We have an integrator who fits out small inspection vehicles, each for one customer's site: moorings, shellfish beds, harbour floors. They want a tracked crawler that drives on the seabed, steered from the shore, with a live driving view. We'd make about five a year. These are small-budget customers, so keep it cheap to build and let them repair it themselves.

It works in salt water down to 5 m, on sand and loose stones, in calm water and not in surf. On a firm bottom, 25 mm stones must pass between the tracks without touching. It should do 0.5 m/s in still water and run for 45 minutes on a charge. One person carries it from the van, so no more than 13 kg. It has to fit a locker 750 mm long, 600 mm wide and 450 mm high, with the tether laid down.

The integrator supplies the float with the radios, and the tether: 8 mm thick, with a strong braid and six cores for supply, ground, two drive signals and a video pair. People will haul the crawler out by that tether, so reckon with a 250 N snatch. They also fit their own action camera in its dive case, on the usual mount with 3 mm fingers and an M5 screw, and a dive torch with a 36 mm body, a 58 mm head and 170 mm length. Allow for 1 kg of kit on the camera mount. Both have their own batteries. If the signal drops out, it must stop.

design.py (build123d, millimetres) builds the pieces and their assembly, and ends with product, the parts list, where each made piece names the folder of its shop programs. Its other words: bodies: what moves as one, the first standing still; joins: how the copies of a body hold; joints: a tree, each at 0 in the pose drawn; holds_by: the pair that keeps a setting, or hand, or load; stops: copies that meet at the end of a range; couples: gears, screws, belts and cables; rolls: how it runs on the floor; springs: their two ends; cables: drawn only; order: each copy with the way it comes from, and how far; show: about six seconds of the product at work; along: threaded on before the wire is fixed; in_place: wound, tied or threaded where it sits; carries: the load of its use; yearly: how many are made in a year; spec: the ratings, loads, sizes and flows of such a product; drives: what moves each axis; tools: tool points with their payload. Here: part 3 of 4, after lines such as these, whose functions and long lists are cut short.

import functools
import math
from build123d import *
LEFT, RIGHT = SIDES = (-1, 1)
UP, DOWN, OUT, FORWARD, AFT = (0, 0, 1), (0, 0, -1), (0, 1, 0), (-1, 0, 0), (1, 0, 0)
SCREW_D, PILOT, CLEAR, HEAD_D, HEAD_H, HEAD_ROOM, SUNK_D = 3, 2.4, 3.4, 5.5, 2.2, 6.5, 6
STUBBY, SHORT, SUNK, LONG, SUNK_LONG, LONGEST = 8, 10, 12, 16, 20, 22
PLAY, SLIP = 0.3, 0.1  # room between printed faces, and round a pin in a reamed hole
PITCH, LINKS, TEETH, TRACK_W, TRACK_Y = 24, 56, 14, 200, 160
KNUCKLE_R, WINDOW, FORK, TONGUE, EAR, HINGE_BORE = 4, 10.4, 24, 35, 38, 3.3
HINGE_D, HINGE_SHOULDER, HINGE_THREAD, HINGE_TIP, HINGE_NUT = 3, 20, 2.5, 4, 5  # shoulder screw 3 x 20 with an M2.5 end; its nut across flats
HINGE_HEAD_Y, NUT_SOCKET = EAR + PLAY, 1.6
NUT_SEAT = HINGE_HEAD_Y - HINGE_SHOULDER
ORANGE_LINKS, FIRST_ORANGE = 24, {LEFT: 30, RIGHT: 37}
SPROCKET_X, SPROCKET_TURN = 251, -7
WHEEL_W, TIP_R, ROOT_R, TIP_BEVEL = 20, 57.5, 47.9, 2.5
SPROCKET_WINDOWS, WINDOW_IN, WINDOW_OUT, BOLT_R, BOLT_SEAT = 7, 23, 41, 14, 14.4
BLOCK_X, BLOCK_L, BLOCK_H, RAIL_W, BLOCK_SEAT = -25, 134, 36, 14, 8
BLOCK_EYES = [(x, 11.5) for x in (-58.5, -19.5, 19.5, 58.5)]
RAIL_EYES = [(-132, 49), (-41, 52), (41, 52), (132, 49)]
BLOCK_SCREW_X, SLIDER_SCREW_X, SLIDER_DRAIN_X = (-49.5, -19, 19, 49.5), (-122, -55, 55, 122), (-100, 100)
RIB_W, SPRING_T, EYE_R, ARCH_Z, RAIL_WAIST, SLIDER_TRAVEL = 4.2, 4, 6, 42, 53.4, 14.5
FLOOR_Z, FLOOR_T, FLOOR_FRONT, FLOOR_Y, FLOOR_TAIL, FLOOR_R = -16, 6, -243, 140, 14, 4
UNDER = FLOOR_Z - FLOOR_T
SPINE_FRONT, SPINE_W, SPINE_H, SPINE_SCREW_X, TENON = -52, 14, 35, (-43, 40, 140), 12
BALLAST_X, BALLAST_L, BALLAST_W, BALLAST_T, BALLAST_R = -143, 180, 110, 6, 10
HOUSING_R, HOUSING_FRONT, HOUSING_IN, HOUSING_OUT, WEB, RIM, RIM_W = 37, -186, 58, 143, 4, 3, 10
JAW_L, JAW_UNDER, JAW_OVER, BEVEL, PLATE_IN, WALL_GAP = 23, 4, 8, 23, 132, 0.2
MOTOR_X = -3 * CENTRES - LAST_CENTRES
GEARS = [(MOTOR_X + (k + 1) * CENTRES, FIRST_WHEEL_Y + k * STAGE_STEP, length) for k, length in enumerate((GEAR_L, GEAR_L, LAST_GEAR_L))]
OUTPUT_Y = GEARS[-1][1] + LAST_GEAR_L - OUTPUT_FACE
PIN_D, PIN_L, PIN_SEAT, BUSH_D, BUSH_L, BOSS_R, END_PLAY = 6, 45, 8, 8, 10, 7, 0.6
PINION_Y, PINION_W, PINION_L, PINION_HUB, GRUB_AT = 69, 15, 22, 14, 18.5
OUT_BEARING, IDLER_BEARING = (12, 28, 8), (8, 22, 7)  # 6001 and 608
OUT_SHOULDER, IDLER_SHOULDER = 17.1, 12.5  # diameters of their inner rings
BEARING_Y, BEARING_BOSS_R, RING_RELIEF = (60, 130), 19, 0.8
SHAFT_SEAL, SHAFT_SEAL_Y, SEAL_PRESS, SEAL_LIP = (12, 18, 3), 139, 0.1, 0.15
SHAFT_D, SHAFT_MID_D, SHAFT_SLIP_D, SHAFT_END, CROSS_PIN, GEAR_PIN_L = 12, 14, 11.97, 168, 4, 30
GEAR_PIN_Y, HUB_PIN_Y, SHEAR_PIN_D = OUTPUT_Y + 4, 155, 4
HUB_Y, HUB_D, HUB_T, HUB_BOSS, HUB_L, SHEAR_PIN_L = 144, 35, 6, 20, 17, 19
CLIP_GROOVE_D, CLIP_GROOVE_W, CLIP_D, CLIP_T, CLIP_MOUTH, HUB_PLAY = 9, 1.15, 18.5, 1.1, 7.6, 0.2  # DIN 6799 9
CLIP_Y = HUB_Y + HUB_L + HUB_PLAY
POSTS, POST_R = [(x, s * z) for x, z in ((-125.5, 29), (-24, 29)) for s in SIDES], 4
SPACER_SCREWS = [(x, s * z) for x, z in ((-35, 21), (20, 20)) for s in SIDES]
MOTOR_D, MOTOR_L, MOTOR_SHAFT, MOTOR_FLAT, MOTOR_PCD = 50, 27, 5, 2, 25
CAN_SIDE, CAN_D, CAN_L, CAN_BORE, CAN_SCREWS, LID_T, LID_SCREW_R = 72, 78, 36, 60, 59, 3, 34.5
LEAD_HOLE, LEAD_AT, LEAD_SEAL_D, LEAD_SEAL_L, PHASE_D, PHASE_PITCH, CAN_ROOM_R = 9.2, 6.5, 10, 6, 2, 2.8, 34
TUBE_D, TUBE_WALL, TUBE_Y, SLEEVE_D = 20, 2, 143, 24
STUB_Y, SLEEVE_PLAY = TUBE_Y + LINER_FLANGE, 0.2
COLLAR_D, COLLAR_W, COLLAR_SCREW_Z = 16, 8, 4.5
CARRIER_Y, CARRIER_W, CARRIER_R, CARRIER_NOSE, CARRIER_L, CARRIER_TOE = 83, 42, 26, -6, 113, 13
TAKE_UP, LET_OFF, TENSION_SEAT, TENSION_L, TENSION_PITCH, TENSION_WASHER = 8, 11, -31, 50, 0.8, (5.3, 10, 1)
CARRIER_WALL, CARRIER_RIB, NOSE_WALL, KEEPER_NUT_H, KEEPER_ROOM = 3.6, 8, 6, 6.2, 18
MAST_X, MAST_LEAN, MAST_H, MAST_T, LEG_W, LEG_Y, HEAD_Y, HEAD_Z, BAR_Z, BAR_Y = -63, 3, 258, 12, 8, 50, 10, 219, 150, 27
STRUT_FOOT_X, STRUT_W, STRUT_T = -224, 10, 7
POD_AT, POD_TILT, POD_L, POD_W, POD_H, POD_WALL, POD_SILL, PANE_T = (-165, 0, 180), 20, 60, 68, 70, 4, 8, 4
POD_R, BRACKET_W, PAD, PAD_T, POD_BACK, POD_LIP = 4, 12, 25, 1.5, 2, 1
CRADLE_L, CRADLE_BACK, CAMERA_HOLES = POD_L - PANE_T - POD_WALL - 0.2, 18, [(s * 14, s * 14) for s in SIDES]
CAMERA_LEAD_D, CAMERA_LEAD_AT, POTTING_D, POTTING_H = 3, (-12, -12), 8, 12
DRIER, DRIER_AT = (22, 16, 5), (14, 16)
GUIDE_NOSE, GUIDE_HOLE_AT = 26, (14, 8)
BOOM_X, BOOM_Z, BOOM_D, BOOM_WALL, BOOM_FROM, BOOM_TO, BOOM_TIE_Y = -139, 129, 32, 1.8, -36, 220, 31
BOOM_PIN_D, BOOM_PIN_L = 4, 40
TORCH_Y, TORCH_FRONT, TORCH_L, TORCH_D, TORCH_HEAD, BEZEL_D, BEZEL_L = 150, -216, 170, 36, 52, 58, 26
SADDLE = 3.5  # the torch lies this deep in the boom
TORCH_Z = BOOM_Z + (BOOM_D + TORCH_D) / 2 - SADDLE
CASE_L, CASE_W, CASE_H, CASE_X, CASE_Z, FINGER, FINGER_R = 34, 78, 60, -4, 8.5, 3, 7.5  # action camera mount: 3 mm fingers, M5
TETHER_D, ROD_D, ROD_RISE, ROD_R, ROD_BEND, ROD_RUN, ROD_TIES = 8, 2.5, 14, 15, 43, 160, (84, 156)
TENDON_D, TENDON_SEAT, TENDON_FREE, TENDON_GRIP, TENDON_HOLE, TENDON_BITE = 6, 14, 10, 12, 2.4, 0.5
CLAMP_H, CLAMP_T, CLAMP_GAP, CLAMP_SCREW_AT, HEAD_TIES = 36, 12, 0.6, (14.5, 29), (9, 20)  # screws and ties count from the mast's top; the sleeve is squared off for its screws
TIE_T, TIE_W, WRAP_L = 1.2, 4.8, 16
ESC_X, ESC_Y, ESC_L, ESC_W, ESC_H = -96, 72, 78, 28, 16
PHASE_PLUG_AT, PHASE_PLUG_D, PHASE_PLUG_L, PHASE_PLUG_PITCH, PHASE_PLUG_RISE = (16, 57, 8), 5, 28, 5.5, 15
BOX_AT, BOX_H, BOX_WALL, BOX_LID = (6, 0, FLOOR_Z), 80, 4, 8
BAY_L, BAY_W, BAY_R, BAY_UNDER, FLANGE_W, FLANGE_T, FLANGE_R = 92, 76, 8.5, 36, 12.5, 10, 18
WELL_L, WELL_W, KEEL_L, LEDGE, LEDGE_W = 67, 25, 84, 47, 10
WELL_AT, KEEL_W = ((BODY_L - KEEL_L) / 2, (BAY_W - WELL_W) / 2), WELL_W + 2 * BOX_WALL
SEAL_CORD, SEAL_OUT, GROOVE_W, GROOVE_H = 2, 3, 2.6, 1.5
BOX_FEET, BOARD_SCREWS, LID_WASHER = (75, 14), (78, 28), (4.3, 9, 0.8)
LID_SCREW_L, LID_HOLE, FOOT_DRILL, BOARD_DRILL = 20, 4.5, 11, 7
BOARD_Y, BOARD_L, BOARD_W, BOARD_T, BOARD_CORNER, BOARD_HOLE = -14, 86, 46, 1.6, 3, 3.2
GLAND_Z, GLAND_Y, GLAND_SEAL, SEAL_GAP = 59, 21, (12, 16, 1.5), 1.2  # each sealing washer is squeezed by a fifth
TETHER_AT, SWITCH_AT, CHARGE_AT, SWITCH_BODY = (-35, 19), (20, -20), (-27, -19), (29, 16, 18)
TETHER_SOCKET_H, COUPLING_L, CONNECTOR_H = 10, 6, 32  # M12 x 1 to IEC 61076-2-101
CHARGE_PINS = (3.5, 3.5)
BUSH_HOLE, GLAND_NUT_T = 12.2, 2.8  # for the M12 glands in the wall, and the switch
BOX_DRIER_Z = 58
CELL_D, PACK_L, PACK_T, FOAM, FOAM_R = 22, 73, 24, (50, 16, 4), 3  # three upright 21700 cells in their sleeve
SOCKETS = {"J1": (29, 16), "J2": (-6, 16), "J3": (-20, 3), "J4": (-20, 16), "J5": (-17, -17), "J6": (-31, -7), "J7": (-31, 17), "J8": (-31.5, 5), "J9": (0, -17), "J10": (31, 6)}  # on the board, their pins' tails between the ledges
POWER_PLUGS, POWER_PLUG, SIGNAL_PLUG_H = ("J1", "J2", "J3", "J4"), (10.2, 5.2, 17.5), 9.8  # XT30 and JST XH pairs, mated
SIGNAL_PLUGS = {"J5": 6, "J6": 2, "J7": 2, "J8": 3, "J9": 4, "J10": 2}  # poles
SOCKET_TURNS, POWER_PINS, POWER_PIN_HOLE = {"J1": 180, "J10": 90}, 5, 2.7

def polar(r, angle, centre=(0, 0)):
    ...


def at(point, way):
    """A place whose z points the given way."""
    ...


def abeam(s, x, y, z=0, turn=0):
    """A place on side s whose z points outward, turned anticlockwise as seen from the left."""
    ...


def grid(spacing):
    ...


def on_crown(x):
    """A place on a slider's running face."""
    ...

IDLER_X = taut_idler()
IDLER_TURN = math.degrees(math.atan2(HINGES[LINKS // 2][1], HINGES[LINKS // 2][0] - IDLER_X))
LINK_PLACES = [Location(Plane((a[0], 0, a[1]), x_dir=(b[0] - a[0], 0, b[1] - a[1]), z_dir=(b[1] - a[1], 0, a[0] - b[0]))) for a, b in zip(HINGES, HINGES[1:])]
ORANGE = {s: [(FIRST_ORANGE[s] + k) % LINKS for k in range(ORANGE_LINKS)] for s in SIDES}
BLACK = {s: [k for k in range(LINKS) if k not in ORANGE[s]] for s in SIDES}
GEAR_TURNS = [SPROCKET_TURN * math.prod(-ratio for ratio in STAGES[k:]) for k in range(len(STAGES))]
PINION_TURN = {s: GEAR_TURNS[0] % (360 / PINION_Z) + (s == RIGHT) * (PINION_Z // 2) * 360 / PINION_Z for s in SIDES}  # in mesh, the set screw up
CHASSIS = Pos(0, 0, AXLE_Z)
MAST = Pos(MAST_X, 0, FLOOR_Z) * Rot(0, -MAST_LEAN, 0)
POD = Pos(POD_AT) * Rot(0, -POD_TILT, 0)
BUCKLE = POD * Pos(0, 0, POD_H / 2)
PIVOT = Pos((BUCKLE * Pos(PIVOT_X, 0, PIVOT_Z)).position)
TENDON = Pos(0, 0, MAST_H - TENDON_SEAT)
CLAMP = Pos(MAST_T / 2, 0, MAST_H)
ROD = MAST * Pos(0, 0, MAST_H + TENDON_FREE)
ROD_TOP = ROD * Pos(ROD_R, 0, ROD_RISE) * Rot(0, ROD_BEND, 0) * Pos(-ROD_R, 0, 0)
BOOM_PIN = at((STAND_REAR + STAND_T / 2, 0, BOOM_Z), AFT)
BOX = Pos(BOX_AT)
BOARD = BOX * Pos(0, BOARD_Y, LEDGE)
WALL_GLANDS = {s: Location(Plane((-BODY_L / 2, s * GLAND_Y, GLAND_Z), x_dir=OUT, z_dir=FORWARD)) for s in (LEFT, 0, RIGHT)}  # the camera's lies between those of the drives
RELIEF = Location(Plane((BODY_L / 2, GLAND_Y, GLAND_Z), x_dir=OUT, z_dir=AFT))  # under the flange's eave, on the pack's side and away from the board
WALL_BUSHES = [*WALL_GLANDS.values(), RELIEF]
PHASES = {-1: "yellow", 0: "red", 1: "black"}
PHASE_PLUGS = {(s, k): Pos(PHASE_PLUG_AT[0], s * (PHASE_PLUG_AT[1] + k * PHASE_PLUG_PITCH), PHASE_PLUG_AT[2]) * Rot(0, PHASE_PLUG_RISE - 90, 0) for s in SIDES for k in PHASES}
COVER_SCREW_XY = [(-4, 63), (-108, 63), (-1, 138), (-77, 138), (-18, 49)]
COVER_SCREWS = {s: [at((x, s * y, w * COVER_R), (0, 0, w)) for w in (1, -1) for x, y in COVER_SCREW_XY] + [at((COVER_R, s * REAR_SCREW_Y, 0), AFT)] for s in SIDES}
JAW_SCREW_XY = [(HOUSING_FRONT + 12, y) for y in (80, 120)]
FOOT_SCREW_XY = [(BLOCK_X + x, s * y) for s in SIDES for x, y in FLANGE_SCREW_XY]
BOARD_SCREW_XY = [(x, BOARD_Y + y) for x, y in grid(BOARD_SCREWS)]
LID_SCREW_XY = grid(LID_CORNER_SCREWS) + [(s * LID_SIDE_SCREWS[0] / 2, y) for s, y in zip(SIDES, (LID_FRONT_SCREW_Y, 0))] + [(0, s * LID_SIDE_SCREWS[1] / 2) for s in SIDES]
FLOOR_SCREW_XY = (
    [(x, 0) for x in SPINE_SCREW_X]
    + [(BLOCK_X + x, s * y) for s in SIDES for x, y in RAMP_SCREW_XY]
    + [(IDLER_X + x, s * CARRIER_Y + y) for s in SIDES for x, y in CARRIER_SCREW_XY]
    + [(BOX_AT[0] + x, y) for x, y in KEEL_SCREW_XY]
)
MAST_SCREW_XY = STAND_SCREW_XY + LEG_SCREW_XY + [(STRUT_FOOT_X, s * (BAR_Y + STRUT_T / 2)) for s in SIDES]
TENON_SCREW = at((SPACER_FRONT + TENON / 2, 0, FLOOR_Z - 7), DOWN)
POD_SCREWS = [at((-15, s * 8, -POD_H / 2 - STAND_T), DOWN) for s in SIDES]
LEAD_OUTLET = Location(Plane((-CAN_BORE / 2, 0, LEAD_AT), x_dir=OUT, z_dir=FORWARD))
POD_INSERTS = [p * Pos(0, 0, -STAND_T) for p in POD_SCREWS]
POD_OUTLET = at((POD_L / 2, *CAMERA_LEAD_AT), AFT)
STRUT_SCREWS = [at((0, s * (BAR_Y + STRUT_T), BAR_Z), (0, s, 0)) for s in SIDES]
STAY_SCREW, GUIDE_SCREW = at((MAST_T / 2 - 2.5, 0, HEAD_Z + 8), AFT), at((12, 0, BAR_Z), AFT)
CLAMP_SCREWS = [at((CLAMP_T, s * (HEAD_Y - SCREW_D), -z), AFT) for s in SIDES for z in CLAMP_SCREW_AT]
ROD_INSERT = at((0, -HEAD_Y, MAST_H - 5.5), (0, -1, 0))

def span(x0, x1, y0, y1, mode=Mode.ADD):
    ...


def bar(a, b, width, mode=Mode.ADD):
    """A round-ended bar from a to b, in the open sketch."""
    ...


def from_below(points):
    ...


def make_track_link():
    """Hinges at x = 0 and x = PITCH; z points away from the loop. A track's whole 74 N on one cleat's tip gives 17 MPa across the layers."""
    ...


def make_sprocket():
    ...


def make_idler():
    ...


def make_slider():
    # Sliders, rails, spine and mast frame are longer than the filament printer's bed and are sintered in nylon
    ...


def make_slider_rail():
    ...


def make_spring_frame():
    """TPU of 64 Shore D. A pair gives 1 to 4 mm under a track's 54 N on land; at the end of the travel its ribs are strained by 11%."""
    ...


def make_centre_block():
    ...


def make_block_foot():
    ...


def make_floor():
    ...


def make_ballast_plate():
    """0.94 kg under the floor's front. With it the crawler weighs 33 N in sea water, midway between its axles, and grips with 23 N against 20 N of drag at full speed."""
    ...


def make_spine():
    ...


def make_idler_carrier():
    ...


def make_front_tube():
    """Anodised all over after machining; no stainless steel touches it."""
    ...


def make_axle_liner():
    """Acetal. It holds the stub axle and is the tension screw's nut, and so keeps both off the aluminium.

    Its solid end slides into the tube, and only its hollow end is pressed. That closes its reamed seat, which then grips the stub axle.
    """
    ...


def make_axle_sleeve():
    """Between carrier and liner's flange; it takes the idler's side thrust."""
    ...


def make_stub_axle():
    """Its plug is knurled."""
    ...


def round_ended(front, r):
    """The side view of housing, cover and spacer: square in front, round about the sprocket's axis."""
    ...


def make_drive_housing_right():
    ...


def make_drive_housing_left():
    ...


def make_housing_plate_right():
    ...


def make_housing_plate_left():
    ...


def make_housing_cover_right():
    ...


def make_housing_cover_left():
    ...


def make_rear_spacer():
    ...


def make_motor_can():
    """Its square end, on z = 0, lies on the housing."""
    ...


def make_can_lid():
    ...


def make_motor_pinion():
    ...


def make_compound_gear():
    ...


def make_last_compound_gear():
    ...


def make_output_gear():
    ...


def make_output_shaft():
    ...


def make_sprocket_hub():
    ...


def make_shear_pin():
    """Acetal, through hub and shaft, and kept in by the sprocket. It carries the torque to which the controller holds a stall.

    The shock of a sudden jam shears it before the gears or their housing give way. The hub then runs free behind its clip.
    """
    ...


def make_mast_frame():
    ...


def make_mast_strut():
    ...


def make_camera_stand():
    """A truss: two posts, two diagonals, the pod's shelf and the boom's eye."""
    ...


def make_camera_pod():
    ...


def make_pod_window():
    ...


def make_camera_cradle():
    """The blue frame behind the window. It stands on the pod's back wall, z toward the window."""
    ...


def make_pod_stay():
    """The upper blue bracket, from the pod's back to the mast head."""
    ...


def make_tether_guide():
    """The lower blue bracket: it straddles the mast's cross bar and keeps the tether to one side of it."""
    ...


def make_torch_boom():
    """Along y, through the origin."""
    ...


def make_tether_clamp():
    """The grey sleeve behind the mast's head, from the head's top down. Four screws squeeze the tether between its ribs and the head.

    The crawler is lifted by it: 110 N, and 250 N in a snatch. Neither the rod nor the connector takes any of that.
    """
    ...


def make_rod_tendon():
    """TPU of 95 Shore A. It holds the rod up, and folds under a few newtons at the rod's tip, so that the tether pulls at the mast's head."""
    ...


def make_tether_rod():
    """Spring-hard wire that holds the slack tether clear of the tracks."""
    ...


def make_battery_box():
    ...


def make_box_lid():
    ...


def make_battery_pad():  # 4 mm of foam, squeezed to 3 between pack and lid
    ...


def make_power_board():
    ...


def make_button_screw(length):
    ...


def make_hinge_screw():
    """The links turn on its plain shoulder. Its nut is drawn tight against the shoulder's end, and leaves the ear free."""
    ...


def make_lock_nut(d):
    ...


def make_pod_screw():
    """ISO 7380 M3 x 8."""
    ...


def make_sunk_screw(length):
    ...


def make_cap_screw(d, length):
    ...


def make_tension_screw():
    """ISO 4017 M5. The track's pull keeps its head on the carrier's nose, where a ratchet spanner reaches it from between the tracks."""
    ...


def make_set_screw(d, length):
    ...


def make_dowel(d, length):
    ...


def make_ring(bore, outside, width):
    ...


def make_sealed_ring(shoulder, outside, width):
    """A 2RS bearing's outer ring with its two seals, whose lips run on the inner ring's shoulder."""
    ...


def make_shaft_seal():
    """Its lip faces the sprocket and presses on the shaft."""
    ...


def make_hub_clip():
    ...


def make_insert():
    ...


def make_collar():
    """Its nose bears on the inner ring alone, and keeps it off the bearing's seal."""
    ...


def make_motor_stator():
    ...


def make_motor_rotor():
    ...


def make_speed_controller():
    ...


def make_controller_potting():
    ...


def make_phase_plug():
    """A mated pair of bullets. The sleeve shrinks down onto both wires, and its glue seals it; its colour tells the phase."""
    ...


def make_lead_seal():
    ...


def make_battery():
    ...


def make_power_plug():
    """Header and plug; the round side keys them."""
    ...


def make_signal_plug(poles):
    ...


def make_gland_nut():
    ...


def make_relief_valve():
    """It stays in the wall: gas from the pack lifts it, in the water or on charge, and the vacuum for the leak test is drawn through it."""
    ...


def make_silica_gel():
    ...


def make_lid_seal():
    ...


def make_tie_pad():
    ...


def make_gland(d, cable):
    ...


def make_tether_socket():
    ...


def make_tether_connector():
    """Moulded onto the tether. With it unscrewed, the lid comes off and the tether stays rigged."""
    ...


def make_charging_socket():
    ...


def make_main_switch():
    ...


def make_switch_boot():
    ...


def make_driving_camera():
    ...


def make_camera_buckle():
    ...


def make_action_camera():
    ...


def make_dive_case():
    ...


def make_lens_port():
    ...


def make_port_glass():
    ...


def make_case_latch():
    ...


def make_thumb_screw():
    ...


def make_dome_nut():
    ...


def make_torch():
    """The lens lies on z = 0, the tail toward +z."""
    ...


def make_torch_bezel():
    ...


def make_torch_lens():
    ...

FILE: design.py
def cable_tie(bundle, width, lock, heading, tail):
    """A tie drawn tight round a bundle. Its lock sits at `lock`, and its tail leaves toward `heading`."""
    with BuildPart() as tie:
        with BuildSketch():
            add(bundle)
            offset(amount=TIE_T)
            bar(lock, polar(tail, heading, lock), TIE_T)
            with Locations(lock):
                Rectangle(7, 5, rotation=heading)
            add(bundle, mode=Mode.SUBTRACT)
        extrude(amount=width / 2, both=True)
    return tie.part


def round_bundle(d):
    with BuildSketch() as bundle:
        Circle(d / 2)
    return bundle.sketch


def make_boom_tie(tail):
    return cable_tie(round_bundle(BOOM_D), 7.6, polar(BOOM_D / 2 + 3, 60), 24, tail)


def make_neck_tie():
    return cable_tie(round_bundle(TORCH_HEAD), TIE_W, (0, TORCH_HEAD / 2 + 2), 0, 16)


def make_torch_tie():
    with BuildSketch() as bundle:
        add(round_ended(SADDLE - TORCH_D / 2 - BOOM_D, TORCH_D / 2))
    return cable_tie(bundle.sketch, TIE_W, (TORCH_D / 2 + 2, 0), 90, 12)


def make_controller_tie():
    with BuildSketch() as bundle:
        span(-ESC_W / 2, ESC_W / 2, -FLOOR_T, ESC_H)
        fillet(bundle.vertices().group_by(Axis.Y)[-1], 2)
    return cable_tie(bundle.sketch, TIE_W, (8, ESC_H + 2), 0, 8)


def make_pad_tie():
    with BuildSketch() as bundle:
        span(-5, 5, PAD_T + 1.8, PAD_T + 3)
    return cable_tie(bundle.sketch, 3.6, (0, PAD_T + 6), 155, 60)


def make_tether_wrap():
    """Tape round the tether, against chafe where it leaves the mast's head."""
    return make_ring(TETHER_D, TETHER_D + 2, WRAP_L)


def make_head_tie():
    half = MAST_T / 2
    with BuildSketch() as bundle:
        span(-half, half + CLAMP_T, -HEAD_Y, HEAD_Y)
    return cable_tie(bundle.sketch, 3.6, (-half - 3, 2 - HEAD_Y), 180, 42)


def make_rod_tie():
    apart = (ROD_D + TETHER_D) / 2
    lean = 90 + math.degrees(math.asin((TETHER_D - ROD_D) / 2 / apart))
    with BuildSketch() as bundle:
        with BuildLine():
            rod, tether = ([polar(d / 2, s * lean, (x, 0)) for s in SIDES] for d, x in ((ROD_D, 0), (TETHER_D, apart)))
            ThreePointArc(rod[0], (-ROD_D / 2, 0), rod[1])
            ThreePointArc(tether[0], (apart + TETHER_D / 2, 0), tether[1])
            for a, b in zip(rod, tether):
                Line(a, b)
        make_face()
    return cable_tie(bundle.sketch, 3.6, (-ROD_D / 2 - 2, 0), 90, 7)


if __name__ == "__main__":
    link, sprocket, idler = make_track_link(), make_sprocket(), make_idler()
    slider, rail, spring, block, foot = make_slider(), make_slider_rail(), make_spring_frame(), make_centre_block(), make_block_foot()
    carrier, stub, collar, strut = make_idler_carrier(), make_stub_axle(), make_collar(), make_mast_strut()
    can, can_lid, stator, rotor = make_motor_can(), make_can_lid(), make_motor_stator(), make_motor_rotor()
    liner, sleeve, tension_washer, keeper_nut = make_axle_liner(), make_axle_sleeve(), make_ring(*TENSION_WASHER), make_lock_nut(5)
    pinion, compound, last_compound, output = make_motor_pinion(), make_compound_gear(), make_last_compound_gear(), make_output_gear()
    shaft, hub, hub_clip, shaft_seal, lead_seal = make_output_shaft(), make_sprocket_hub(), make_hub_clip(), make_shaft_seal(), make_lead_seal()
    sunk_long, phase_plug, drier = make_sunk_screw(SUNK_LONG), make_phase_plug(), make_silica_gel()
    stubby, short, long, longest = (make_button_screw(length) for length in (STUBBY, SHORT, LONG, LONGEST))
    hinge, hinge_nut, sunk, short_cap, pod_screw, insert = make_hinge_screw(), make_lock_nut(HINGE_THREAD), make_sunk_screw(SUNK), make_cap_screw(3, SHORT), make_pod_screw(), make_insert()
    motor_screw, bolt, lid_screw, tension_screw = make_cap_screw(3, 8), make_cap_screw(3, 20), make_cap_screw(4, LID_SCREW_L), make_tension_screw()
    pinion_screw, collar_screw = make_set_screw(3, 5), make_set_screw(4, 6)
    gear_pin, drive_pin, shear_pin = make_dowel(PIN_D, PIN_L), make_dowel(CROSS_PIN, GEAR_PIN_L), make_shear_pin()
    bush, lid_washer = make_ring(PIN_D + 0.06, BUSH_D, BUSH_L), make_ring(*LID_WASHER)
    out_inner, out_outer = make_ring(OUT_BEARING[0], OUT_SHOULDER, OUT_BEARING[2]), make_sealed_ring(OUT_SHOULDER, *OUT_BEARING[1:])
    idler_inner, idler_outer = make_ring(IDLER_BEARING[0], IDLER_SHOULDER, IDLER_BEARING[2]), make_sealed_ring(IDLER_SHOULDER, *IDLER_BEARING[1:])
    controller, potting, controller_tie, head_tie, rod_tie = make_speed_controller(), make_controller_potting(), make_controller_tie(), make_head_tie(), make_rod_tie()
    drive_gland, gland_seal, gland_nut, pad = make_gland(12, 6), make_ring(*GLAND_SEAL), make_gland_nut(), make_tie_pad()
    power_plug, pair_plug = make_power_plug(), make_signal_plug(2)

    rear, front, middle = (CHASSIS * Pos(x, 0, 0) for x in (SPROCKET_X, IDLER_X, BLOCK_X))
    mast, pod, pivot, box = CHASSIS * MAST, CHASSIS * POD, CHASSIS * PIVOT, CHASSIS * BOX
    wheel_in, wheel_out, block_in, lid_top = TRACK_Y - WHEEL_W / 2, TRACK_Y + WHEEL_W / 2, TRACK_Y - RAIL_W / 2, BOX_H + BOX_LID
    links = {s: [CHASSIS * Pos(0, s * TRACK_Y, 0) * p for p in LINK_PLACES] for s in SIDES}
    runs = [middle * Pos(0, s * TRACK_Y, 0) * Rot(0, turn, 0) for s in SIDES for turn in (180, 0)]
    cans = [rear * abeam(s, MOTOR_X, HOUSING_IN) * Rot(180, 0, 0) for s in SIDES]
    pinions = [rear * abeam(s, MOTOR_X, PINION_Y, turn=PINION_TURN[s]) for s in SIDES]
    collars = [front * abeam(s, 0, wheel_out, turn=180) for s in SIDES]
    idler_seats = [front * abeam(s, 0, y) for s in SIDES for y in (wheel_in, wheel_out - IDLER_BEARING[2])]
    cradle = pod * Location(Plane((POD_L / 2 - POD_WALL, 0, 0), x_dir=(0, -1, 0), z_dir=FORWARD))
    spine_pad = CHASSIS * abeam(LEFT, SPINE_FRONT + 20, SPINE_W / 2, 4)
    torch = CHASSIS * Location(Plane((TORCH_FRONT, TORCH_Y, TORCH_Z), x_dir=OUT, z_dir=AFT))

    def on_shaft(s, y):
        return rear * abeam(s, 0, y, turn=SPROCKET_TURN)

    def on_board(name):
        return CHASSIS * BOARD * Pos(*SOCKETS[name], BOARD_T) * Rot(0, 0, SOCKET_TURNS.get(name, 0))

    def across(length):
        return Rot(0, 0, 45) * Rot(0, 90, 0) * Pos(0, 0, -length / 2)

    assembly = Compound(children=[
        CHASSIS * Pos(0, 0, UNDER) * make_floor(),  # Floor-1
        CHASSIS * make_spine(),  # Spine-1
        rear * make_rear_spacer(),  # Rear spacer-1
        rear * TENON_SCREW * long,  # Tenon screw-1
        *[CHASSIS * p * long for p in from_below(FLOOR_SCREW_XY)],  # Floor screw
        CHASSIS * Pos(BALLAST_X, 0, UNDER - BALLAST_T) * make_ballast_plate(),  # Ballast plate-1
        *[CHASSIS * Pos(0, 0, -BALLAST_T) * p * longest for p in from_below(MAST_SCREW_XY)],  # Ballast screw

        rear * make_drive_housing_left(),  # Drive housing left-1
        rear * make_drive_housing_right(),  # Drive housing right-1
        rear * make_housing_plate_left(),  # Housing plate left-1
        rear * make_housing_plate_right(),  # Housing plate right-1
        rear * make_housing_cover_left(),  # Housing cover left-1
        rear * make_housing_cover_right(),  # Housing cover right-1

        *[rear * p * sunk for s in SIDES for p in COVER_SCREWS[s]],  # Cover screw
        *[rear * abeam(s, x, HOUSING_OUT, z) * sunk for s in SIDES for x, z in POSTS],  # Plate screw
        *[rear * abeam(s, x, HOUSING_IN + WEB, z) * short for s in SIDES for x, z in SPACER_SCREWS],  # Spacer screw
        *[rear * at((x, s * y, UNDER - JAW_UNDER), DOWN) * long for s in SIDES for x, y in JAW_SCREW_XY],  # Housing screw
        *[p * can for p in cans],  # Motor can
        *[p * Pos(0, 0, CAN_L) * can_lid for p in cans],  # Can lid
        *[p * at((x, y, -WEB), DOWN) * short for p in cans for x, y in grid((CAN_SCREWS, CAN_SCREWS))],  # Can screw
        *[p * Pos(*polar(LID_SCREW_R, 30 + 60 * k), CAN_L + LID_T) * short_cap for p in cans for k in range(6)],  # Can lid screw
        *[p * LEAD_OUTLET * lead_seal for p in cans],  # Lead seal
        *[rear * abeam(s, MOTOR_X, HOUSING_IN) * stator for s in SIDES],  # Motor stator
        *[rear * abeam(s, MOTOR_X, HOUSING_IN, turn=PINION_TURN[s]) * rotor for s in SIDES],  # Motor rotor
        *[p * at((*polar(MOTOR_PCD / 2, 45 + 90 * k), -WEB), DOWN) * motor_screw for p in cans for k in range(4)],  # Motor screw, nylon patch
        *[p * pinion for p in pinions],  # Motor pinion
        *[p * at((0, MOTOR_FLAT + 5, GRUB_AT), OUT) * pinion_screw for p in pinions],  # Pinion set screw, nylon patch
        *[rear * abeam(s, x, y - PIN_SEAT) * gear_pin for s in SIDES for x, y, _ in GEARS],  # Gear pin
        *[rear * abeam(s, x, y, turn=t) * compound for s in SIDES for (x, y, _), t in zip(GEARS[:-1], GEAR_TURNS[1:])],  # Compound gear
        *[rear * abeam(s, *GEARS[-1][:2], turn=GEAR_TURNS[-1]) * last_compound for s in SIDES],  # Last compound gear
        *[rear * abeam(s, x, y + d) * bush for s in SIDES for x, y, length in GEARS for d in (0, length - BUSH_L)],  # Gear bush
        *[on_shaft(s, OUTPUT_Y) * output for s in SIDES],  # Output gear
        *[on_shaft(s, 0) * shaft for s in SIDES],  # Output shaft
        *[on_shaft(s, GEAR_PIN_Y) * across(GEAR_PIN_L) * drive_pin for s in SIDES],  # Drive pin
        *[rear * abeam(s, 0, y) * out_inner for s in SIDES for y in BEARING_Y],  # Output bearing inner
        *[rear * abeam(s, 0, y) * out_outer for s in SIDES for y in BEARING_Y],  # Output bearing outer
        *[rear * abeam(s, 0, SHAFT_SEAL_Y) * shaft_seal for s in SIDES],  # Shaft seal
        *[on_shaft(s, HUB_Y) * hub for s in SIDES],  # Sprocket hub
        *[on_shaft(s, HUB_PIN_Y) * across(SHEAR_PIN_L) * shear_pin for s in SIDES],  # Shear pin
        *[on_shaft(s, CLIP_Y + CLIP_GROOVE_W - CLIP_T) * hub_clip for s in SIDES],  # Hub clip
        *[on_shaft(s, wheel_in) * sprocket for s in SIDES],  # Sprocket
        *[on_shaft(s, wheel_in + BOLT_SEAT) * Pos(*polar(BOLT_R, 90 * k), 0) * bolt for s in SIDES for k in range(4)],  # Sprocket bolt, nylon patch

        *[front * Pos(0, s * CARRIER_Y, 0) * carrier for s in SIDES],  # Idler carrier
        front * abeam(RIGHT, 0, 0) * make_front_tube(),  # Front tube-1
        *[front * at((TENSION_SEAT, s * CARRIER_Y, 0), FORWARD) * tension_washer for s in SIDES],  # Tension washer
        *[front * at((TENSION_SEAT - TENSION_WASHER[2], s * CARRIER_Y, 0), FORWARD) * tension_screw for s in SIDES],  # Tension screw
        *[front * at((TENSION_SEAT + NOSE_WALL + PLAY, s * CARRIER_Y, 0), AFT) * keeper_nut for s in SIDES],  # Keeper nut
        *[front * abeam(s, 0, CARRIER_Y + CARRIER_W / 2 + SLEEVE_PLAY) * sleeve for s in SIDES],  # Axle sleeve
        *[front * abeam(s, 0, TUBE_Y) * liner for s in SIDES],  # Axle liner
        *[front * abeam(s, 0, STUB_Y) * stub for s in SIDES],  # Stub axle
        *[front * abeam(s, 0, wheel_in, turn=IDLER_TURN) * idler for s in SIDES],  # Idler
        *[p * idler_inner for p in idler_seats],  # Idler bearing inner
        *[p * idler_outer for p in idler_seats],  # Idler bearing outer
        *[p * collar for p in collars],  # Collar
        *[p * at((IDLER_BEARING[0] / 2 + 6, 0, COLLAR_SCREW_Z), AFT) * collar_screw for p in collars],  # Collar set screw, nylon patch

        *[middle * Rot(0, 0, 90 - 90 * s) * foot for s in SIDES],  # Block foot
        *[CHASSIS * p * long for p in from_below(FOOT_SCREW_XY)],  # Foot screw
        *[middle * abeam(s, 0, block_in) * block for s in SIDES],  # Centre block
        *[middle * abeam(s, x, block_in + BLOCK_SEAT) * long for s in SIDES for x in BLOCK_SCREW_X],  # Block screw
        *[p * Pos(0, w * (RAIL_W + SPRING_T) / 2, 0) * Rot(90, 0, 0) * spring for p in runs for w in SIDES],  # Spring frame
        *[p * abeam(w, x, RAIL_W / 2 + SPRING_T, z) * short_cap for p in runs for w in SIDES for x, z in BLOCK_EYES],  # Root screw
        *[p * abeam(w, x, RAIL_W / 2 + SPRING_T, z) * short_cap for p in runs for w in SIDES for x, z in RAIL_EYES],  # Rail screw
        *[p * rail for p in runs],  # Slider rail
        *[p * slider for p in runs[:3]],  # Slider copper
        runs[3] * slider,  # Slider yellow-1
        *[p * on_crown(x) * sunk_long for p in runs for x in SLIDER_SCREW_X],  # Slider screw

        *[links[s][k] * link for s in SIDES for k in BLACK[s]],  # Track link black
        *[links[s][k] * link for s in SIDES for k in ORANGE[s]],  # Track link orange
        *[p * abeam(-w, PITCH, HINGE_HEAD_Y) * hinge for s in SIDES for w in SIDES for p in links[s]],  # Hinge screw
        *[p * abeam(w, PITCH, -NUT_SEAT, turn=30) * hinge_nut for s in SIDES for w in SIDES for p in links[s]],  # Hinge nut

        mast * make_mast_frame(),  # Mast frame-1
        *[CHASSIS * Pos(0, s * (BAR_Y + STRUT_T / 2), 0) * strut for s in SIDES],  # Mast strut
        CHASSIS * make_camera_stand(),  # Camera stand-1
        CHASSIS * make_pod_stay(),  # Pod stay-1
        mast * Pos(0, 0, BAR_Z) * make_tether_guide(),  # Tether guide-1
        *[mast * p * long for p in (*STRUT_SCREWS, STAY_SCREW, GUIDE_SCREW)],  # Mast screw
        mast * CLAMP * make_tether_clamp(),  # Tether clamp-1
        *[mast * CLAMP * p * longest for p in CLAMP_SCREWS],  # Clamp screw
        mast * TENDON * make_rod_tendon(),  # Rod tendon-1
        CHASSIS * ROD * make_tether_rod(),  # Tether rod-1
        mast * ROD_INSERT * Pos(0, 0, STUBBY - HEAD_Y + TENDON_D / 2 - TENDON_BITE) * make_set_screw(3, STUBBY),  # Rod screw-1
        mast * ROD_INSERT * make_insert(),  # Rod insert-1
        *[mast * Pos(0, 0, MAST_H - z) * head_tie for z in HEAD_TIES],  # Head tie
        *[CHASSIS * ROD_TOP * Pos(0, 0, z) * rod_tie for z in ROD_TIES],  # Rod tie
        mast * Pos((MAST_T + TETHER_D) / 2, 0, MAST_H) * make_tether_wrap(),  # Tether wrap-1
        pod * make_camera_pod(),  # Camera pod-1
        pod * Pos(-POD_L / 2, 0, 0) * Rot(0, 90, 0) * make_pod_window(),  # Pod window-1
        pod * POD_OUTLET * Pos(0, 0, -POTTING_H) * make_ring(CAMERA_LEAD_D, POTTING_D, POTTING_H),  # Lead potting-1
        *[pod * p * insert for p in POD_INSERTS],  # Pod insert
        *[pod * p * pod_screw for p in POD_SCREWS],  # Pod screw, nylon patch
        cradle * make_camera_cradle(),  # Camera cradle-1
        cradle * Pos(DRIER_AT) * drier,  # Silica gel-1
        cradle * Pos(0, 0, CRADLE_BACK) * make_driving_camera(),  # Driving camera-1
        *[cradle * Pos(x, y, CRADLE_BACK + 1.6) * short for x, y in CAMERA_HOLES],  # Cradle screw
        pod * abeam(LEFT, -13, POD_W / 2, -1) * pad,  # Tie pad-1
        spine_pad * pad,  # Tie pad-2
        pod * abeam(RIGHT, -13, POD_W / 2, -1) * pad,  # Tie pad-3
        spine_pad * Rot(90, 0, 0) * make_pad_tie(),  # Pad tie-1
        CHASSIS * BUCKLE * make_camera_buckle(),  # Camera buckle-1
        pivot * make_dive_case(),  # Dive case-1
        pivot * make_action_camera(),  # Action camera-1
        pivot * make_lens_port(),  # Lens port-1
        pivot * make_port_glass(),  # Port glass-1
        pivot * make_case_latch(),  # Case latch-1
        pivot * abeam(RIGHT, 0, 2.5 * FINGER) * make_thumb_screw(),  # Thumb screw-1
        pivot * abeam(LEFT, 0, 2.5 * FINGER) * make_dome_nut(),  # Dome nut-1
        CHASSIS * Pos(BOOM_X, 0, BOOM_Z) * make_torch_boom(),  # Torch boom-1
        CHASSIS * BOOM_PIN * Pos(0, 0, -BOOM_PIN_L - 0.5) * make_dowel(BOOM_PIN_D, BOOM_PIN_L),  # Boom pin-1
        CHASSIS * abeam(LEFT, BOOM_X, BOOM_TIE_Y, BOOM_Z) * make_boom_tie(190),  # Boom tie-1
        CHASSIS * abeam(LEFT, BOOM_X, -BOOM_TIE_Y, BOOM_Z) * make_boom_tie(90),  # Short boom tie-1
        torch * make_torch(),  # Torch-1
        torch * make_torch_bezel(),  # Torch bezel-1
        torch * make_torch_lens(),  # Torch lens-1
        torch * Pos(0, 0, BEZEL_L + 16) * make_neck_tie(),  # Neck tie-1
        torch * Pos(0, 0, BOOM_X - TORCH_FRONT) * Rot(0, 0, 90) * make_torch_tie(),  # Torch tie-1

        *[CHASSIS * Pos(ESC_X, s * ESC_Y, FLOOR_Z) * controller for s in SIDES],  # Speed controller
        *[CHASSIS * Pos(ESC_X, s * ESC_Y, FLOOR_Z) * potting for s in SIDES],  # Controller potting
        *[CHASSIS * Location(Plane((ESC_X, s * ESC_Y, FLOOR_Z), x_dir=OUT, z_dir=AFT)) * controller_tie for s in SIDES],  # Controller tie
        *[CHASSIS * PHASE_PLUGS[s, -1] * phase_plug for s in SIDES],  # Phase plug yellow
        *[CHASSIS * PHASE_PLUGS[s, 0] * phase_plug for s in SIDES],  # Phase plug red
        *[CHASSIS * PHASE_PLUGS[s, 1] * phase_plug for s in SIDES],  # Phase plug black
        box * make_battery_box(),  # Battery box-1
        box * Pos(*WELL_AT, BOX_WALL) * make_battery(),  # Battery-1
        box * Pos(*WELL_AT, BOX_WALL + PACK_L) * make_battery_pad(),  # Battery pad-1
        box * Pos(WELL_AT[0], WELL_AT[1] - PACK_T / 2, BOX_DRIER_Z) * Rot(90, 0, 0) * drier,  # Silica gel-2
        CHASSIS * BOARD * make_power_board(),  # Power board-1
        *[on_board(name) * power_plug for name in POWER_PLUGS],  # Power plug
        *[on_board(name) * pair_plug for name in ("J6", "J7", "J10")],  # Signal plug
        on_board("J5") * make_signal_plug(SIGNAL_PLUGS["J5"]),  # Tether plug-1
        on_board("J8") * make_signal_plug(SIGNAL_PLUGS["J8"]),  # Video plug-1
        on_board("J9") * make_signal_plug(SIGNAL_PLUGS["J9"]),  # Charging plug-1
        *[box * Pos(x, y, LEDGE + BOARD_T) * stubby for x, y in BOARD_SCREW_XY],  # Board screw
        box * Pos(0, 0, BOX_H - GROOVE_H / 2) * make_lid_seal(),  # Lid O-ring-1
        box * Pos(0, 0, BOX_H) * make_box_lid(),  # Box lid-1
        *[box * Pos(x, y, lid_top) * lid_washer for x, y in LID_SCREW_XY],  # Box lid washer
        *[box * Pos(x, y, lid_top + LID_WASHER[2]) * lid_screw for x, y in LID_SCREW_XY],  # Box lid screw
        *[box * p * gland_seal for p in WALL_BUSHES],  # Gland seal
        *[box * p * Pos(0, 0, -BOX_WALL - GLAND_NUT_T) * gland_nut for p in WALL_BUSHES],  # Gland nut
        *[box * WALL_GLANDS[s] * Pos(0, 0, SEAL_GAP) * drive_gland for s in SIDES],  # Drive gland
        box * WALL_GLANDS[0] * Pos(0, 0, SEAL_GAP) * make_gland(12, CAMERA_LEAD_D),  # Camera gland-1
        box * Pos(*TETHER_AT, lid_top) * make_tether_socket(),  # Tether socket-1
        box * Pos(*TETHER_AT, lid_top + TETHER_SOCKET_H) * make_tether_connector(),  # Tether connector-1
        box * Pos(*CHARGE_AT, lid_top) * make_charging_socket(),  # Charging socket-1
        box * RELIEF * Pos(0, 0, SEAL_GAP) * make_relief_valve(),  # Relief valve-1
        box * Pos(*SWITCH_AT, BOX_H) * make_main_switch(),  # Main switch-1
        box * Pos(*SWITCH_AT, lid_top) * make_switch_boot(),  # Switch boot-1
    ])


# ---------------------------------------------------------------- product

NAME = {LEFT: "left", RIGHT: "right"}
YELLOW, COPPER, BLUE, BLACK_PLASTIC, WHITE = "#e3e01f plastic", "#b5603f plastic", "#1aa0d2 plastic", "#16181d plastic", "#e4e9ec plastic"
A4 = {"material": "stainless steel 316", "finish": "stainless steel"}


def copies(piece, count, batch=0):
    return [f"{piece}-{batch * count + k + 1}" for k in range(count)]


def of(s, piece, count=1):
    """The copies of a piece on one side."""
    return copies(piece, count, s == RIGHT)


def one(s, piece):
    return of(s, piece)[0]


def track(s):
    """The links of one track, in the order of the loop."""
    names = dict(zip(BLACK[s] + ORANGE[s], of(s, "Track link black", LINKS - ORANGE_LINKS) + of(s, "Track link orange", ORANGE_LINKS)))
    return [names[k] for k in range(LINKS)]


def point(x, y, z, place=Pos()):
    return list((CHASSIS * place * Pos(x, y, z)).position)


def heading(place, way=UP):
    return list((place * Pos(way)).position - place.position)


def made(folder, material, finish, **more):
    return {"folder": folder, "material": material, "finish": finish, **more}


def thread(d, pitch, start, end, male=False):
    return {"male": male, "d": d, "pitch": pitch, "from": list(start), "to": list(end)}


def forming_screw(length, head="button"):
    return {"bought": f"thread-forming screw for plastics 3 x {length}, {head} head, hexagon socket, A4", **A4, "threads": [thread(SCREW_D, -1.35, (0, 0, -1.5 * (head == "countersunk")), (0, 0, -length), True)]}


def tie(size):
    return {"bought": f"cable tie {size}, UV-stabilised", "material": "PA6", "finish": WHITE}


def put(names, way, travel=40):
    return {"put": [names] if isinstance(names, str) else names, "from": list(way), "travel": travel}


def group(name, first, *steps):
    return {"group": name, "steps": [{"put": [first]}, *steps]}


def bearing(kind, s, k):
    return [of(s, f"{kind} bearing {ring}", 2)[k] for ring in ("inner", "outer")]


def compound_gears(s):
    return [*of(s, "Compound gear", 2), one(s, "Last compound gear")]


def drive_steps(s):
    """Both bearings are pressed onto the shaft by their inner rings, on the bench; their outer rings then slide into the walls."""
    out, inward = (0, s, 0), (0, -s, 0)
    pin_way = heading(abeam(s, 0, 0, turn=SPROCKET_TURN), (*polar(1, 45), 0))
    gears, bushes = compound_gears(s), of(s, "Gear bush", 6)
    return [
        group(f"{NAME[s]} housing", f"Drive housing {NAME[s]}-1",
              put([one(s, "Motor stator"), one(s, "Motor rotor")], inward, 50), put(of(s, "Motor screw, nylon patch", 4), out, 100),
              put(one(s, "Motor pinion"), out, 90), put(one(s, "Pinion set screw, nylon patch"), heading(abeam(s, 0, 0, turn=PINION_TURN[s]), OUT), 50),
              put(one(s, "Motor can"), inward), put(of(s, "Can screw", 4), out, 100), put(one(s, "Lead seal"), FORWARD), put(one(s, "Can lid"), inward), put(of(s, "Can lid screw", 6), inward),
              put(of(s, "Gear pin", 3), out, 90)),
        put(f"@{NAME[s]} housing", out, 60), put(of(s, "Spacer screw", 4), out, 100),
        *[step for k, gear in enumerate(gears) for step in (group(f"{NAME[s]} gear {k + 1}", gear, put(bushes[2 * k], inward), put(bushes[2 * k + 1], out)), put(f"@{NAME[s]} gear {k + 1}", out, 90))],
        group(f"{NAME[s]} shaft", one(s, "Output shaft"), put(one(s, "Drive pin"), pin_way), put(one(s, "Output gear"), out, 60), put(bearing("Output", s, 0), inward), put(bearing("Output", s, 1), out, 50)),
        put(f"@{NAME[s]} shaft", out, 90),
        group(f"{NAME[s]} plate", f"Housing plate {NAME[s]}-1", put(one(s, "Shaft seal"), inward, 60)), put(f"@{NAME[s]} plate", out, 80), put(of(s, "Plate screw", 4), out),
        put(one(s, "Sprocket hub"), out), put(one(s, "Shear pin"), pin_way, 60), put(one(s, "Hub clip"), heading(abeam(s, 0, 0, turn=SPROCKET_TURN), FORWARD)),
    ]


def cover_steps(s):
    screws, top = of(s, "Cover screw", len(COVER_SCREWS[s])), len(COVER_SCREW_XY)
    return [put(f"Housing cover {NAME[s]}-1", AFT, 240), put(screws[:top], UP), put(screws[top:-1], DOWN), put(screws[-1], AFT),
            put(one(s, "Sprocket"), (0, s, 0)), put(of(s, "Sprocket bolt, nylon patch", 4), (0, s, 0))]


def idler_steps(s):
    out = (0, s, 0)
    return [group(f"{NAME[s]} idler", one(s, "Idler"), put(bearing("Idler", s, 0), (0, -s, 0)), put(bearing("Idler", s, 1), out)),
            put(f"@{NAME[s]} idler", out), put(one(s, "Collar"), out), put(one(s, "Collar set screw, nylon patch"), FORWARD, 70)]


SLIDERS = copies("Slider copper", 3) + ["Slider yellow-1"]
RUNS = [(f"{NAME[s]} {run} slider", s * TRACK_Y, z) for s in SIDES for run, z in (("lower", -1), ("upper", 1))]


def spring_eye(eyes, y, w, z):
    return point(BLOCK_X + eyes[2][0], y + w * (RAIL_W + SPRING_T) / 2, z * eyes[2][1])


def suspension_steps(s):
    steps = []
    for run, way in ((s + 1, DOWN), (s + 2, UP)):
        springs = [(f"Spring frame-{2 * run + k + 1}", copies("Root screw", 4, 2 * run + k), copies("Rail screw", 4, 2 * run + k), (0, w, 0)) for k, w in enumerate(SIDES)]
        steps += [step for frame, roots, _, face in springs for step in (put(frame, face), put(roots, face))]
        steps += [put(f"Slider rail-{run + 1}", way), *[put(screws, face) for _, _, screws, face in springs], put(SLIDERS[run], way)]
        steps += [put(screw, heading(Rot(0, 90 - 90 * way[2], 0) * on_crown(x))) for screw, x in zip(copies("Slider screw", 4, run), SLIDER_SCREW_X)]
    return [group(f"{NAME[s]} suspension", one(s, "Centre block"), *steps), put(f"@{NAME[s]} suspension", (0, s, 0), 80), put(of(s, "Block screw", 4), (0, s, 0), 60)]


def track_steps(s):
    """The two runs are screwed together on the bench; the links round the wheels then close the loop."""
    names, half, steps = track(s), LINKS // 2, []
    screws, nuts = ({w: copies(piece, LINKS, s + 1 + n) for n, w in enumerate(SIDES)} for piece in ("Hinge screw", "Hinge nut"))

    def nut_step(links, w, way):
        return {"put": [nuts[w][k] for k in links], "path": [[0, -w * (NUT_SEAT - WINDOW), 0], [30 * v for v in way]]}

    for name, run, way in (("upper", range(4, half - 3), UP), ("lower", range(half + 4, LINKS - 3), DOWN)):
        steps += [group(f"{NAME[s]} {name} run", names[run[0]], *[put(names[k], heading(LINK_PLACES[k])) for k in run[1:]],
                        *[nut_step(run, w, way) for w in SIDES],
                        *[put([screws[w][k] for k in run[:-1]], (0, w, 0), 90) for w in SIDES]),
                  put(f"@{NAME[s]} {name} run", way, 60)]
    for wrap, away in ((range(-3, 4), 120), (range(half - 3, half + 4), -120)):
        for k in wrap:
            steps += [group(f"{NAME[s]} link {k % LINKS}", names[k], *[nut_step([k], w, heading(LINK_PLACES[k])) for w in SIDES]), put(f"@{NAME[s]} link {k % LINKS}", heading(LINK_PLACES[k]), 50)]
        steps += [{"put": [screws[w][k] for k in (wrap[0] - 1, *wrap)], "path": [[0, w * 90, 0], [away, 0, 0]]} for w in SIDES]
    return steps


def lead(d, colour, *stations):
    return {"d": d, "finish": f"{colour} rubber", "through": [["frame", where, list(way)] for where, way in stations]}


def socket(name, dx=0):
    """Where a lead goes down into its plug."""
    x, y = SOCKETS[name]
    return point(x + dx, y, BOARD_T + (POWER_PLUG[2] if name in POWER_PLUGS else SIGNAL_PLUG_H), BOARD), DOWN


def in_box(x, y, z, way):
    return point(x, y, z, BOX), way


def phase_leads(s):
    """Three phases from the stator, through the seal in the can's front, to their plugs; and the controller's three to the same plugs."""
    motor, y, leads = SPROCKET_X + MOTOR_X, s * (HOUSING_IN - LEAD_AT), []
    for k, colour in PHASES.items():
        z, lane = k * PHASE_PITCH, s * (ESC_Y + k * PHASE_PITCH)
        rear_end, front_end = ((point(0, 0, w * PHASE_PLUG_L / 2, PHASE_PLUGS[s, k]), heading(PHASE_PLUGS[s, k])) for w in SIDES)
        leads += [lead(PHASE_D, colour, (point(motor - 16.8, s * (HOUSING_IN - 2.5), z), FORWARD), (point(motor - CAN_BORE / 2, y, z), FORWARD), (point(motor - CAN_D / 2 - 4, y, z), FORWARD), rear_end),
                  lead(PHASE_D, "black", front_end, (point(-40, lane, 16), FORWARD), (point(ESC_X + ESC_L / 2 - 7, lane, FLOOR_Z + ESC_H), DOWN))]
    return leads


def fixed_leads():
    """Inside the box: from the pack and from the glands in the wall, each to its plug. The plugs are fitted after the cables are threaded."""
    wall, pack, leads = GLAND_NUT_T - BAY_L / 2, WELL_AT[1] - PACK_T / 2, []
    for k, colour in zip(SIDES, ("black", "red")):
        leads += [lead(2.4, colour, in_box(-2 * k, pack, 75, (1, -1, 0)), in_box(17 - 2.5 * k, 2 - 1.5 * k, 75.5, AFT), socket("J1", -2.5 * k)),
                  lead(2, colour, in_box(wall, -GLAND_Y - 1.1 * k, GLAND_Z + 1, AFT), in_box(-34, -19 - 1.1 * k, 67, (1, 0.5, 1.5)), in_box(-27 + 2.5 * k, -14 - 1.1 * k, 73, (1, 0.6, 0)), socket("J3", 2.5 * k)),
                  lead(2, colour, in_box(wall, GLAND_Y + 1.1 * k, GLAND_Z + 1, AFT), in_box(-31 + 1.1 * k, 17, 67, (0.5, -1, 1.5)), in_box(-25 + 2.5 * k, 8, 73.5, (0.7, -1, 0)), socket("J4", 2.5 * k))]
    return leads + [
        lead(1.4, "white", in_box(wall, -GLAND_Y, GLAND_Z - 1, AFT), in_box(-35.5, -GLAND_Y, 63, AFT), socket("J6")),
        lead(1.4, "white", in_box(wall, GLAND_Y, GLAND_Z - 1, AFT), in_box(-33, 11, 64, (0.2, -1, 0)), socket("J7")),
        lead(2, "black", in_box(wall, 0, GLAND_Z, AFT), in_box(-34, -3, 65, (0.6, -1, 0)), socket("J8")),
        lead(1.4, "yellow", in_box(21, pack, 70, (1, -0.5, 0)), in_box(37.5, 1, 66, (0, -1, 0)), socket("J10")),
    ]


def lid_leads():
    """The switch and both sockets hang on loops, which let the lid rise 70 mm, drawn aft past the mast's bracket, and stand on edge while they are plugged."""
    left, front = (0, -1, 0), SWITCH_AT[0] - SWITCH_BODY[0] / 2
    leads = [lead(3, "black", in_box(*TETHER_AT, BOX_H, DOWN), in_box(-40, 8, 70.5, left), in_box(-40, -24, 74, left), in_box(-30, -34, 77, AFT), in_box(-15, -34, 77, AFT),
                  in_box(-6, -24, 77, OUT), in_box(-13, -16, 77, FORWARD), in_box(-19, -23, 69, (0, -1, -0.8)), socket("J5"))]
    for k in SIDES:
        z = 73.5 - 1.5 * k
        leads.append(lead(2.4, "red", in_box(front, -19, z, FORWARD), in_box(-2, -26.5, z, left), in_box(front, -34, z, AFT), in_box(33, -34, z, AFT), in_box(41, -26, z, OUT),
                          in_box(41, -15, z, OUT), in_box(33, -7, z, FORWARD), in_box(4 + 2.5 * k, -3, z + 2, (-1, 0.4, 0)), socket("J2", 2.5 * k)))
    for k, ((x, y), colour) in enumerate(zip(grid(CHARGE_PINS), ("black", "red", "yellow", "white"))):
        z, pin = 55 + 1.4 * k, 2.5 * k - 3.75
        leads.append(lead(1.2, colour, in_box(CHARGE_AT[0] + x, CHARGE_AT[1] + y, BOX_H - 3, DOWN), in_box(-12, -21, z, AFT), in_box(26, -21, z, AFT), in_box(31, -26, z, left),
                          in_box(26, -31, z, FORWARD), in_box(pin + 7, -33 + 1.4 * k, 65, FORWARD), socket("J9", pin)))
    return leads


def through_wall(s):
    """A cable's way out through one of the glands in the box's front."""
    return [(point(0, 0, z, BOX * WALL_GLANDS[s]), FORWARD) for z in (-BOX_WALL - GLAND_NUT_T, 28)]


def drive_lead(s):
    """Supply and signal pair from the box to a controller, in one jacket."""
    return lead(6, "black", *through_wall(s), (point(ESC_X - 6, s * (ESC_Y - 26), 36), (-0.4, s, -0.4)), (point(ESC_X - 18, s * ESC_Y, FLOOR_Z + ESC_H), DOWN))

def tether():
    """Six cores in a polyurethane jacket, with an aramid braid for 1500 N. It bows between connector and clamp, so that it can be unplugged."""
    beside, top, behind = (ROD_D + TETHER_D) / 2, BOX_H + BOX_LID + TETHER_SOCKET_H + CONNECTOR_H, (MAST_T + TETHER_D) / 2
    return lead(TETHER_D, "black", in_box(*TETHER_AT, top, UP), (point(GUIDE_NOSE + TETHER_D, TETHER_AT[1], BAR_Z + 12, MAST), heading(MAST, (-0.4, -0.1, 1))),
                (point(behind, 0, MAST_H - CLAMP_H, MAST), heading(MAST)), (point(behind, 0, MAST_H + WRAP_L, MAST), heading(MAST)),
                (point(beside, 0, 20, ROD_TOP), heading(ROD_TOP)), (point(beside, 0, ROD_RUN, ROD_TOP), heading(ROD_TOP)), (point(beside + 22, 0, ROD_RUN + 60, ROD_TOP), (1, 0, 0.45)))


def camera_lead():
    return lead(CAMERA_LEAD_D, "black", *through_wall(0), (point(-88, -4, 62), UP), (point(-102, -12, 158), (-0.2, 0, 1)),
                (point(POD_L / 2 + 8, *CAMERA_LEAD_AT, POD), heading(POD, FORWARD)), (point(POD_L / 2 - POD_WALL - CRADLE_BACK, *CAMERA_LEAD_AT, POD), heading(POD, FORWARD)))


def axle(name, on, x, y, **more):
    return {"name": name, "type": "hinge", "on": on, "moves": name, "at": point(x, y, 0), "axis": [0, -1, 0], **more}


def gear_train(s):
    """Joint and gear of each shaft, from the motor to the sprocket."""
    return [(f"{NAME[s]} rotor", one(s, "Motor pinion")), *[(f"{NAME[s]} gear {k + 1}", gear) for k, gear in enumerate(compound_gears(s))], (f"{NAME[s]} track", one(s, "Output gear"))]


MOTOR = {"bought": "brushless outrunner motor 5027, 12 V 150 W, 300 rpm/V, 0.2 N m peak, coated windings and stainless bearings, runs flooded", "material": "stainless steel 316"}
CONTROLLER = {"bought": "reversible brushless speed controller 12 V 30 A with adjustable current limit, waterproof, potted, stops on signal loss and low voltage"}
ACTION_CAMERA = {"bought": "action camera with its own cell, in a 60 m dive case"}
TORCH = {"bought": "dive torch 10 W with its own cell and switch, waterproof to 60 m"}
SWITCH = {"bought": "sealed toggle switch 12 V 30 A, M12 bush, with boot nut and potted leads, IP68"}
SEALED = "stainless, rubber contact seals on both sides, filled with marine grease"
PLUG = {"material": "PA6", "finish": WHITE, "grams": 1}
BOARD_PLUGS = [*copies("Power plug", 4), *copies("Signal plug", 3), "Tether plug-1", "Video plug-1", "Charging plug-1"]

product = {
    "name": "Tracked underwater seabed crawler robot",
    "yearly": 5,
    "pieces": {
        "Floor": made("floor", "plywood", "plywood"),
        "Ballast plate": made("ballast_plate", **A4),
        "Spine": made("spine", "PA12", YELLOW),
        "Rear spacer": made("rear_spacer", "PETG", YELLOW),
        **{f"Drive housing {n}": made(f"drive_housing_{n}", "PETG", YELLOW) for n in NAME.values()},
        **{f"Housing plate {n}": made(f"housing_plate_{n}", "PETG", YELLOW) for n in NAME.values()},
        "Housing cover left": made("housing_cover_left", "PETG", COPPER),
        "Housing cover right": made("housing_cover_right", "PETG", BLUE),
        "Motor can": made("motor_can", "PETG", "#1546c0 plastic"),
        "Can lid": made("can_lid", "acrylic", "clear"),
        "Motor pinion": made("motor_pinion", **A4),
        "Compound gear": made("compound_gear", "PA12", WHITE),
        "Last compound gear": made("last_compound_gear", "PA12", WHITE),
        "Output gear": made("output_gear", "PA12", WHITE),
        "Output shaft": made("output_shaft", **A4),
        "Sprocket hub": made("sprocket_hub", **A4),
        "Shear pin": made("shear_pin", "acetal (POM)", WHITE),
        "Sprocket": made("sprocket", "PETG", BLUE),
        "Idler carrier": made("idler_carrier", "PETG", YELLOW),
        "Front tube": made("front_tube", "aluminium 6061-T6", "aluminium"),
        "Axle liner": made("axle_liner", "acetal (POM)", BLACK_PLASTIC),
        "Axle sleeve": made("axle_sleeve", "PETG", YELLOW),
        "Stub axle": made("stub_axle", **A4),
        "Idler": made("idler", "PETG", YELLOW),
        "Block foot": made("block_foot", "PETG", COPPER),
        "Centre block": made("centre_block", "PETG", COPPER),
        "Spring frame": made("spring_frame", "TPU", YELLOW),  # routed, not printed
        "Slider rail": made("slider_rail", "PA12", YELLOW),
        "Slider copper": made("slider", "PA12", COPPER),
        "Slider yellow": made("slider", "PA12", YELLOW),
        "Track link black": made("track_link", "PETG", BLACK_PLASTIC),
        "Track link orange": made("track_link", "PETG", "#f57a22 plastic"),
        "Mast frame": made("mast_frame", "PA12", YELLOW),
        "Mast strut": made("mast_strut", "PETG", YELLOW),
        "Camera stand": made("camera_stand", "PETG", YELLOW),
        "Pod stay": made("pod_stay", "PETG", BLUE),
        "Tether guide": made("tether_guide", "PETG", BLUE),
        "Tether clamp": made("tether_clamp", "PETG", "grey plastic"),
        "Rod tendon": made("rod_tendon", "TPU", "grey plastic"),
        "Tether rod": made("tether_rod", "stainless spring steel 301", "stainless steel"),
        "Camera pod": made("camera_pod", "resin", "#b4c0dc plastic"),
        "Pod window": made("pod_window", "acrylic", "clear"),
        "Camera cradle": made("camera_cradle", "PETG", "#1546c0 plastic"),
        "Torch boom": made("torch_boom", "PVC", BLACK_PLASTIC),
        "Battery box": made("battery_box", "acetal (POM)", BLACK_PLASTIC),
        "Box lid": made("box_lid", "acetal (POM)", BLACK_PLASTIC),
        "Battery pad": made("battery_pad", "foam", "black rubber"),
        "Power board": made("power_board", "FR4", "green plastic"),

        **{name: forming_screw(SHORT) for name in ("Spacer screw", "Can screw", "Cradle screw")},
        **{name: forming_screw(SHORT, "cap") for name in ("Root screw", "Rail screw", "Can lid screw")},
        "Board screw": forming_screw(STUBBY),
        **{name: forming_screw(LONG) for name in ("Tenon screw", "Floor screw", "Housing screw", "Block screw", "Mast screw", "Foot screw")},
        **{name: forming_screw(LONGEST) for name in ("Ballast screw", "Clamp screw")},
        **{name: forming_screw(SUNK, "countersunk") for name in ("Cover screw", "Plate screw")},
        "Slider screw": forming_screw(SUNK_LONG, "countersunk"),
        "Hinge screw": {"bought": f"shoulder screw, shoulder {HINGE_D} x {HINGE_SHOULDER}, thread M{HINGE_THREAD} x {HINGE_TIP}, hexagon socket, A4", **A4,
                        "threads": [thread(HINGE_THREAD, 0.45, (0, 0, -HINGE_SHOULDER), (0, 0, -HINGE_SHOULDER - HINGE_TIP), True)]},
